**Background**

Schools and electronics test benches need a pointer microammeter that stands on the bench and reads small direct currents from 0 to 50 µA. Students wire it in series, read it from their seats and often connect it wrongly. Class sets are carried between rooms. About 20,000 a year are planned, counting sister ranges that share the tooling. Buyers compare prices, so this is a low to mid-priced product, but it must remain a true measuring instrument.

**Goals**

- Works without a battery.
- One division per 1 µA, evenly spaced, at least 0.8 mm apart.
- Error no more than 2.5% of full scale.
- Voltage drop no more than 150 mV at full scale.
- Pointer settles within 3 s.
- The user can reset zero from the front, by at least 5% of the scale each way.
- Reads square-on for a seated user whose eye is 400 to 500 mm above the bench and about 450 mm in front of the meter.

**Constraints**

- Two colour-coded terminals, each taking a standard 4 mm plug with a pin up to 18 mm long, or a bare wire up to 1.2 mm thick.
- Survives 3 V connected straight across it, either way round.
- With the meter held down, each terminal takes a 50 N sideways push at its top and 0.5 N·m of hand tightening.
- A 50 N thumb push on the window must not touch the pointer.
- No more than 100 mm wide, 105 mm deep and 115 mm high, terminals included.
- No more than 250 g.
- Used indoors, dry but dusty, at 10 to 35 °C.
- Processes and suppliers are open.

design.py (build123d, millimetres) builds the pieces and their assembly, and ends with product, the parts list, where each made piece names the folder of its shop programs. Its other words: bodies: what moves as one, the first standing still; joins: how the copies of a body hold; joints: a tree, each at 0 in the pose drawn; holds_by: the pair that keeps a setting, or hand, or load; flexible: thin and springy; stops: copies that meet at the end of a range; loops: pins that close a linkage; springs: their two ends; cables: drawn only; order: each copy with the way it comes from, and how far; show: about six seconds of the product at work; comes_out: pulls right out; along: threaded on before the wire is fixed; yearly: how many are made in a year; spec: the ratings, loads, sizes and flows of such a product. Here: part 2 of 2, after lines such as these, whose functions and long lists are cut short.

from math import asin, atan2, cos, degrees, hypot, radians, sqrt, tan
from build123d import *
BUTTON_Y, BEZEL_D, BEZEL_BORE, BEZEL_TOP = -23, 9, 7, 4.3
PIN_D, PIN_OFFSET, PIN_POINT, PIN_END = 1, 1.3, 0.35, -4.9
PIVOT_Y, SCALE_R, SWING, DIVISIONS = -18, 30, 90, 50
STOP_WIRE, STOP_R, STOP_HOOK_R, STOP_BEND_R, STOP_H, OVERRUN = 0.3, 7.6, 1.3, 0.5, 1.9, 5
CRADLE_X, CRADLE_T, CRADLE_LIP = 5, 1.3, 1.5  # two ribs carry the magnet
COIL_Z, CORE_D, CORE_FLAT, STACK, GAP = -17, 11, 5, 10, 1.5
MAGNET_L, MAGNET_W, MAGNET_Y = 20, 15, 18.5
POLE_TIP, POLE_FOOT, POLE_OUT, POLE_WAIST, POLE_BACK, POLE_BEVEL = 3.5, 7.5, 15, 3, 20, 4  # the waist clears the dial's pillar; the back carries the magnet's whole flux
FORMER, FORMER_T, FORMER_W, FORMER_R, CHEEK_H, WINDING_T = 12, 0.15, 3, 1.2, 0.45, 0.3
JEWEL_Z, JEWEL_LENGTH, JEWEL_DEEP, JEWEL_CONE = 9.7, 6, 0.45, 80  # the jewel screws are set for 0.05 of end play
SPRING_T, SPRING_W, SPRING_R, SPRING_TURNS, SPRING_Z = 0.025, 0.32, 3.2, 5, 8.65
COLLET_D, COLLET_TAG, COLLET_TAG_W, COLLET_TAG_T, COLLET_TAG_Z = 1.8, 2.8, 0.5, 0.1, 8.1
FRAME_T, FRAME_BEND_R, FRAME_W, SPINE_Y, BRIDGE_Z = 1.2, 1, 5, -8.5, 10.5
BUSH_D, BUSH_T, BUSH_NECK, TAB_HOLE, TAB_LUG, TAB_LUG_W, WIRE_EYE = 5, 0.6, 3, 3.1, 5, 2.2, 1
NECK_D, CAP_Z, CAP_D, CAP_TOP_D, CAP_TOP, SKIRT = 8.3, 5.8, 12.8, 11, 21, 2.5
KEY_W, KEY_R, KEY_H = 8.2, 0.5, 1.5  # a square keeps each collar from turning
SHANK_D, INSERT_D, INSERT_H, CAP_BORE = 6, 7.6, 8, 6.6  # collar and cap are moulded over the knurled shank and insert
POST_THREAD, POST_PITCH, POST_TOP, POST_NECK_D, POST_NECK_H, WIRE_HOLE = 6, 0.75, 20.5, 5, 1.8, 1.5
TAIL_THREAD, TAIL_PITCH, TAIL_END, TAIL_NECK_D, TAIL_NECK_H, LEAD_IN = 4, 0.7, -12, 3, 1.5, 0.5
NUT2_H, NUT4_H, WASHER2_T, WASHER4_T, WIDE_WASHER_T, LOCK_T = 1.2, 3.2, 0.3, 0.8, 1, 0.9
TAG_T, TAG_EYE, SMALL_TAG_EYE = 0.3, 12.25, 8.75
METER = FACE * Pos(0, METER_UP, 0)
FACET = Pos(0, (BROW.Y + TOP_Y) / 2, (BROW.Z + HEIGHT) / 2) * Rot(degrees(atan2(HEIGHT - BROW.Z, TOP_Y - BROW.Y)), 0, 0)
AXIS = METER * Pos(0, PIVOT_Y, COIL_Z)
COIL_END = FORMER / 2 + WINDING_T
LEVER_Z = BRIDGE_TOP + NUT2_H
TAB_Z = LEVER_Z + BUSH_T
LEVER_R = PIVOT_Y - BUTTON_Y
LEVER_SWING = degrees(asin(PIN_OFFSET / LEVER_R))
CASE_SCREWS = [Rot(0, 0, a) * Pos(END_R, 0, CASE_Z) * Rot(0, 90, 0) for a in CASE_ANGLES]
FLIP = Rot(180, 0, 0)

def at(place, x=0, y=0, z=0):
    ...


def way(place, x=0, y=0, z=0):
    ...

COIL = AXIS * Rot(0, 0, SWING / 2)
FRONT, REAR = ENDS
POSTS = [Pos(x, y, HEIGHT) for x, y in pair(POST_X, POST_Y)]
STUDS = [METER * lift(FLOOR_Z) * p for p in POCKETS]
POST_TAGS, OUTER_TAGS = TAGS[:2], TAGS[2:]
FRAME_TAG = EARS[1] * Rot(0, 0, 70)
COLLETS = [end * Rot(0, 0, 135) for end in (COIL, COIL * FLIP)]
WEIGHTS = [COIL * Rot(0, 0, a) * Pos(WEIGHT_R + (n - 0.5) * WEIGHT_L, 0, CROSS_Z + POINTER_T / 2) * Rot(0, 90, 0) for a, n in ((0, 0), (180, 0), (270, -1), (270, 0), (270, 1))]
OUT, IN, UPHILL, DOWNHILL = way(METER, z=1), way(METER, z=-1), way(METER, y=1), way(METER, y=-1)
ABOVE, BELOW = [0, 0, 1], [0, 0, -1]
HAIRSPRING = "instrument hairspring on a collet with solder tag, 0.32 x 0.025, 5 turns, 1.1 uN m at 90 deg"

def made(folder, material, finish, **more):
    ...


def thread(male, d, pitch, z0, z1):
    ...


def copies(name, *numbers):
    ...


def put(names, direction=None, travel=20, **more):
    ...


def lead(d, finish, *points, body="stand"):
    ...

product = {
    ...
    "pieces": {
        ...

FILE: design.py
        "Pivot base": made("pivot_base", "aluminium 6061-T4", "aluminium", set=True),
        "Pivot": made("pivot", "tool steel O1", "steel"),
        "Pointer": made("pointer", "aluminium 5052-H32", "#e8140f paint"),
        "Balance weight": made("balance_weight", "brass C260", "brass"),
        "Zero lever": made("zero_lever", "brass C260", "brass"),
        "Rear tab": made("rear_tab", "brass C260", "brass"),
        "Black collar": made("collar", "ABS", "black plastic"),

        "Red collar": made("collar", "ABS", "#e8140f plastic"),
        "Black cap": made("cap", "ABS", "black plastic"),
        "Red cap": made("cap", "ABS", "#e8140f plastic"),
        "Cap insert": made("cap_insert", "brass C360", "brass", threads=[thread(False, POST_THREAD, POST_PITCH, 0, INSERT_H)]),
        "Post": made("post", "brass C360", "nickel", threads=[thread(True, POST_THREAD, POST_PITCH, POST_TOP, CAP_Z + POST_NECK_H),
                                                             thread(True, TAIL_THREAD, TAIL_PITCH, TAIL_END, -KEY_H - TAIL_NECK_H)]),
        "Magnet": {"bought": "alnico 5-7 block magnet 20 x 15 x 10, oriented along, ground ends", "material": "alnico", "finish": "grey steel", "grams": 21.9},
        "Winding": {"bought": "enamelled copper winding wire 0.02 mm, 1000 turns, 2.6 kohm, 50 uA", "material": "copper", "finish": "copper", "grams": 0.15},
        "Hairspring": {"bought": HAIRSPRING, "material": "phosphor bronze", "finish": "phosphor bronze", "flexible": True},
        "Collet": {"bought": HAIRSPRING, "material": "brass", "finish": "brass"},
        "Staff washer": {"bought": "shim washer 1.5 x 2.8 x 0.2, aluminium", "material": "aluminium", "finish": "aluminium"},  # in the pointer's place on the rear hub
        "Jewel screw": {"bought": "shock-mounted sapphire vee jewel bearing in a brass screw M2 x 6", "material": "brass", "finish": "brass", "threads": [thread(True, 2, 0.4, 0, JEWEL_LENGTH)]},
        "Button ring": {"bought": "ORING 3.5x1"},
        "Jewel nut": {"bought": "thin nut M2, 4 x 1.2, DIN 439", "material": "brass", "finish": "brass", "threads": [thread(False, 2, 0.4, 0, NUT2_H)]},
        "Wave washer": {"bought": "single-wave spring washer 2.2 x 5 x 0.1, for 2 mm shaft, free height 0.55, 2.5 N", "material": "stainless spring steel 301", "finish": "steel", "flexible": True},
        "Insulating bush": {"bought": "phenolic shoulder washer M2, 5 x 0.6, neck 3", "material": "phenolic laminate", "finish": "brown plastic"},
        "Insulating washer": {"bought": "phenolic washer M2, 2.2 x 5 x 0.3", "material": "phenolic laminate", "finish": "brown plastic"},
        "Core screw": {"bought": "countersunk screw ISO 7046 M2 x 8", "material": "brass", "finish": "brass", "threads": [thread(True, 2, 0.4, -0.9, -8)]},
        "Pole screw": {"bought": "TAPPING 2.2x16"},
        "Dial screw": {"bought": "TAPPING 2.2x6.5"},
        "Dial washer": {"bought": "ISO7089 M2"},
        "Case screw": {"bought": "countersunk tapping screw ISO 7050 ST2.2 x 9.5", "material": "steel", "finish": "zinc steel", "threads": [thread(True, 2.2, -0.8, -1.1, -9.5)]},
        "Plate screw": {"bought": "TAPPING 2.2x9.5"},
        "Flange screw": {"bought": "TAPPING 2.2x9.5", "finish": "blackened steel"},
        "Meter stud": {"bought": "ISO4017 M4x12", "material": "brass", "finish": "brass"},
        "Stud washer": {"bought": "ISO7089 M4", "material": "brass", "finish": "brass"},
        "Stud nut": {"bought": "ISO4032 M4", "material": "brass", "finish": "brass"},
        "Post nut": {"bought": "ISO4032 M4", "material": "brass", "finish": "brass"},
        "Post washer": {"bought": "large or penny washer ISO7093 M4, 12 x 1, zinc steel", "material": "mild steel", "finish": "zinc steel", "grams": 0.77},
        "Lock washer": {"bought": "spring lock washer M4, DIN 127 B, 4.1 x 7.6 x 0.9", "material": "zinc steel", "finish": "zinc steel", "grams": 0.19},
        "Solder tag": {"bought": "solder tag M4, straight", "material": "brass, tinned", "finish": "tinned", "grams": 0.15},
        "Frame tag": {"bought": "solder tag M2.5, straight", "material": "brass, tinned", "finish": "tinned", "grams": 0.08},
    },
    "bodies": {
        "stand": ["Stand-1"],
        "coil": ["Former-1", "Winding-1", "Pointer-1", "Staff washer-1", *copies("Pivot base", 1, 2), *copies("Pivot", 1, 2), *copies("Collet", 1, 2), *copies("Balance weight", 1, 2, 3, 4, 5)],
        "lever": ["Zero lever-1", "Hairspring-1"],  # only the spring's outer end goes with the lever
        "button": ["Zero button-1"],
        "black cap": ["Black cap-1", "Cap insert-1"],
        "red cap": ["Red cap-1", "Cap insert-2"],
    },
    "joins": [
        ["Label-1", "Stand-1", "glue"], ["Bottom plate-1", "Stand-1", "snap"], ["Window-1", "Housing-1", "glue"], ["Zero button-1", "Housing-1", "snap"],
        ["Window ring-1", "Housing-1", "glue"], ["Winding-1", "Former-1", "glue"], ["Pointer-1", "Pivot base-1", "stake"],
        *[[f"{colour} {piece}-1", f"{metal}-{n}", "overmould"] for n, colour in ((1, "Black"), (2, "Red")) for piece, metal in (("collar", "Post"), ("cap", "Cap insert"))],
        *[["Magnet-1", f"Pole piece-{n}", "glue"] for n in (1, 2)],
        *[[f"Pivot base-{n}", piece, "glue"] for n in (1, 2) for piece in ("Former-1", "Winding-1")],
        *[[f"{piece}-{n}", f"Pivot base-{n}", how] for n in (1, 2) for piece, how in (("Pivot", "crimp"), ("Collet", "stake"))],
        *[[weight, "Pointer-1", "glue"] for weight in copies("Balance weight", 1, 2, 3, 4, 5)],
        ["Hairspring-1", "Zero lever-1", "solder"], ["Hairspring-2", "Rear tab-1", "solder"],
        ["Jewel nut-2", "Jewel screw-1", "glue"], ["Jewel nut-4", "Jewel screw-2", "glue"], *[[screw, "Core-1", "glue"] for screw in copies("Core screw", 1, 2)],  # locking varnish
    ],
    "joints": [
        {"name": "pointer", "type": "hinge", "on": "stand", "moves": "coil", "at": at(AXIS), "axis": IN, "range": [-OVERRUN, SWING + OVERRUN]},
        {"name": "zero", "type": "hinge", "on": "stand", "moves": "button", "at": at(METER, y=BUTTON_Y), "axis": IN, "holds_by": ["Button ring-1", "Zero button-1"]},
        # the lever meets no stop: its range is the throw of the button's pin
        {"name": "lever", "type": "hinge", "on": "stand", "moves": "lever", "at": at(AXIS, z=LEVER_Z), "axis": IN, "range": [-LEVER_SWING, LEVER_SWING], "holds_by": ["Wave washer-1", "Zero lever-1"]},
        *[{"name": name, "type": "screw", "on": "stand", "moves": name, "at": at(p), "axis": ABOVE, "pitch": POST_PITCH, "range": [0, 20 * 360], "comes_out": True}
          for name, p in zip(("black cap", "red cap"), POSTS)],
    ],
    "stops": [{"joint": "pointer", "at": -OVERRUN, "between": ["Pointer-1", "Pointer stop-1"]}, {"joint": "pointer", "at": SWING + OVERRUN, "between": ["Pointer-1", "Pointer stop-2"]}],
    "loops": [{"between": ["lever", "button"], "type": "slot", "at": at(AXIS, 0, -LEVER_R - PIN_OFFSET, LEVER_Z), "axis": IN, "along": UPHILL}],
    # The hairsprings are wound opposite ways, and carry the current to the coil
    "springs": [{"copy": f"Hairspring-{n}", "from": [anchor, at(end, SPRING_R, 0, SPRING_Z + SPRING_W / 2)], "to": ["coil", at(end, COLLET_D / 2, 0, SPRING_Z + SPRING_W / 2)]}
                for n, anchor, end in ((1, "lever", FRONT), (2, "stand", REAR))],

    # Red post, plus stud, frame, lever, front spring, winding, rear spring, insulated rear tab, minus stud, black post
    "cables": [
        *[lead(1.4, colour, [at(top, TAG_EYE, 0, TAG_T), BELOW], [at(stud, TAG_EYE, 0, TAG_T), way(stud, z=-1)])
          for colour, top, stud in zip(("black plastic", "red plastic"), POST_TAGS, OUTER_TAGS)],
        lead(0.8, "red plastic", [at(STUDS[1], TAG_EYE, 0, TAG_T), OUT], [at(AXIS, POLE_BACK + 2, MAGNET_Y, STACK / 2 + 2), DOWNHILL], [at(FRAME_TAG, SMALL_TAG_EYE, 0, TAG_T), IN]),
        lead(0.8, "black plastic", [at(STUDS[0], TAG_EYE, 0, TAG_T), OUT], [at(AXIS, -CRADLE_X, MAGNET_Y + MAGNET_W, -BRIDGE_Z), way(AXIS, x=1)],
             [at(AXIS, 0, MAGNET_Y, -BRIDGE_Z), DOWNHILL], [at(REAR, 0, -TAB_LUG, TAB_Z), IN]),
        *[lead(0.05, "copper", [at(end, -FORMER / 4, 0, COIL_END), way(end, z=1)], [at(collet, COLLET_TAG, 0, COLLET_TAG_Z), way(end, z=1)], body="coil")
          for end, collet in zip((COIL, COIL * FLIP), COLLETS)],
    ],
    "order": [
        {"group": "front staff", "steps": [
            put("Pivot base-1"), put("Pivot-1", OUT), put("Pointer-1", OUT), *[put(f"Balance weight-{n}", way(w, z=1)) for n, w in enumerate(WEIGHTS, 1)], put(["Collet-1", "Hairspring-1"], OUT)]},
        {"group": "rear staff", "steps": [put("Pivot base-2"), put("Pivot-2", IN), put("Staff washer-1", IN), put(["Collet-2", "Hairspring-2"], IN)]},
        {"group": "coil", "steps": [put("Former-1"), put("Winding-1", in_place="wound"), put("@front staff", OUT), put("@rear staff", IN)]},
        {"group": "movement", "steps": [
            put("Frame-1"), put(copies("Core spacer", 1, 2), UPHILL), put("Core-1", UPHILL), put(copies("Core screw", 1, 2), DOWNHILL),
            put("@coil", UPHILL, 30, turn={"at": at(AXIS), "axis": IN, "angle": SWING / 2}),
            put("Jewel screw-1", OUT), put("Jewel screw-2", IN),
            *[put(name, OUT) for name in ("Jewel nut-1", "Zero lever-1", "Wave washer-1", "Jewel nut-2")],
            *[put(name, IN) for name in ("Jewel nut-3", "Insulating bush-1", "Rear tab-1", "Insulating washer-1", "Jewel nut-4")]]},
        {"group": "front", "steps": [put("Housing-1"), put("Window-1", IN, 40), put("Window ring-1", IN, 40)]},
        {"group": "meter", "steps": [
            put("Base-1"), put(copies("Solder tag", 1, 2), OUT, 50), put(copies("Meter stud", 1, 2), OUT, 50), put(copies("Stud washer", 1, 2), IN), put(copies("Lock washer", 3, 4), IN),
            put(copies("Stud nut", 1, 2), IN), put(copies("Solder tag", 3, 4), IN), put(copies("Stud nut", 3, 4), IN),
            put(copies("Pole piece", 1, 2), OUT, 30), put("Magnet-1", OUT, 30), put(copies("Pole screw", 1, 2), OUT, 30),
            put("@movement", OUT, 40), put("Frame tag-1", OUT), put(copies("Pole screw", 3, 4), OUT, 30),
            put("Dial-1", UPHILL, 70), *[put(copies(name, 1, 2), OUT) for name in ("Pointer stop", "Dial washer", "Dial screw")], put("@front", OUT, 40),
            *[put(f"Case screw-{n}", way(METER * p, z=1)) for n, p in enumerate(CASE_SCREWS, 1)],
            put("Button ring-1", OUT), put("Zero button-1", OUT)]},  # last, with the lever's slot in sight through the sleeve
        *[{"group": f"{colour.lower()} {name}", "steps": [put(f"{metal}-{n}"), put(f"{colour} {piece}-1", side)]}
          for n, colour in ((1, "Black"), (2, "Red")) for name, piece, metal, side in (("post", "collar", "Post", BELOW), ("cap", "cap", "Cap insert", ABOVE))],
        put("Stand-1"), put("@black post", ABOVE), put("@red post", ABOVE), put(copies("Post washer", 1, 2), BELOW, 90), put(copies("Lock washer", 1, 2), BELOW, 90),
        put(copies("Post nut", 1, 2), BELOW, 90), put(copies("Solder tag", 5, 6), BELOW, 90), put(copies("Post nut", 3, 4), BELOW, 90),
        put("@black cap", ABOVE), put("@red cap", ABOVE), put("@meter", OUT, 60), put(copies("Flange screw", 1, 2, 3), OUT),
        put("Bottom plate-1", BELOW), put(copies("Plate screw", 1, 2), BELOW), put("Label-1", way(FACET, z=1)),
    ],
    "show": [
        {"move": {"red cap": 720, "black cap": 720}, "seconds": 0.7}, {"move": {"red cap": 0, "black cap": 0}, "seconds": 0.7},
        {"move": {"zero": 60, "pointer": 5}, "seconds": 0.6}, {"move": {"zero": 0, "pointer": 0}, "seconds": 0.6},
        {"move": {"pointer": 54}, "seconds": 1.1}, {"move": {"pointer": SWING}, "seconds": 1.1}, {"move": {"pointer": 0}, "seconds": 1.3},
    ],
    "spec": {"size": [90, 90, 100], "volts": 0.13, "watts": 6.6e-6,  # nominal size; drop and power at full scale
             # a tightened cap bears on its own post's shoulder, so collar and stand carry the torque but no thrust
             "loads": [{"on": "Red cap-1", "newtons": 50, "way": [0, 1, 0], "at": at(POSTS[1], z=CAP_TOP)}, {"joint": "red cap", "newton_metres": 0.5},
                       {"on": "Window-1", "newtons": 50, "way": IN}]},
}
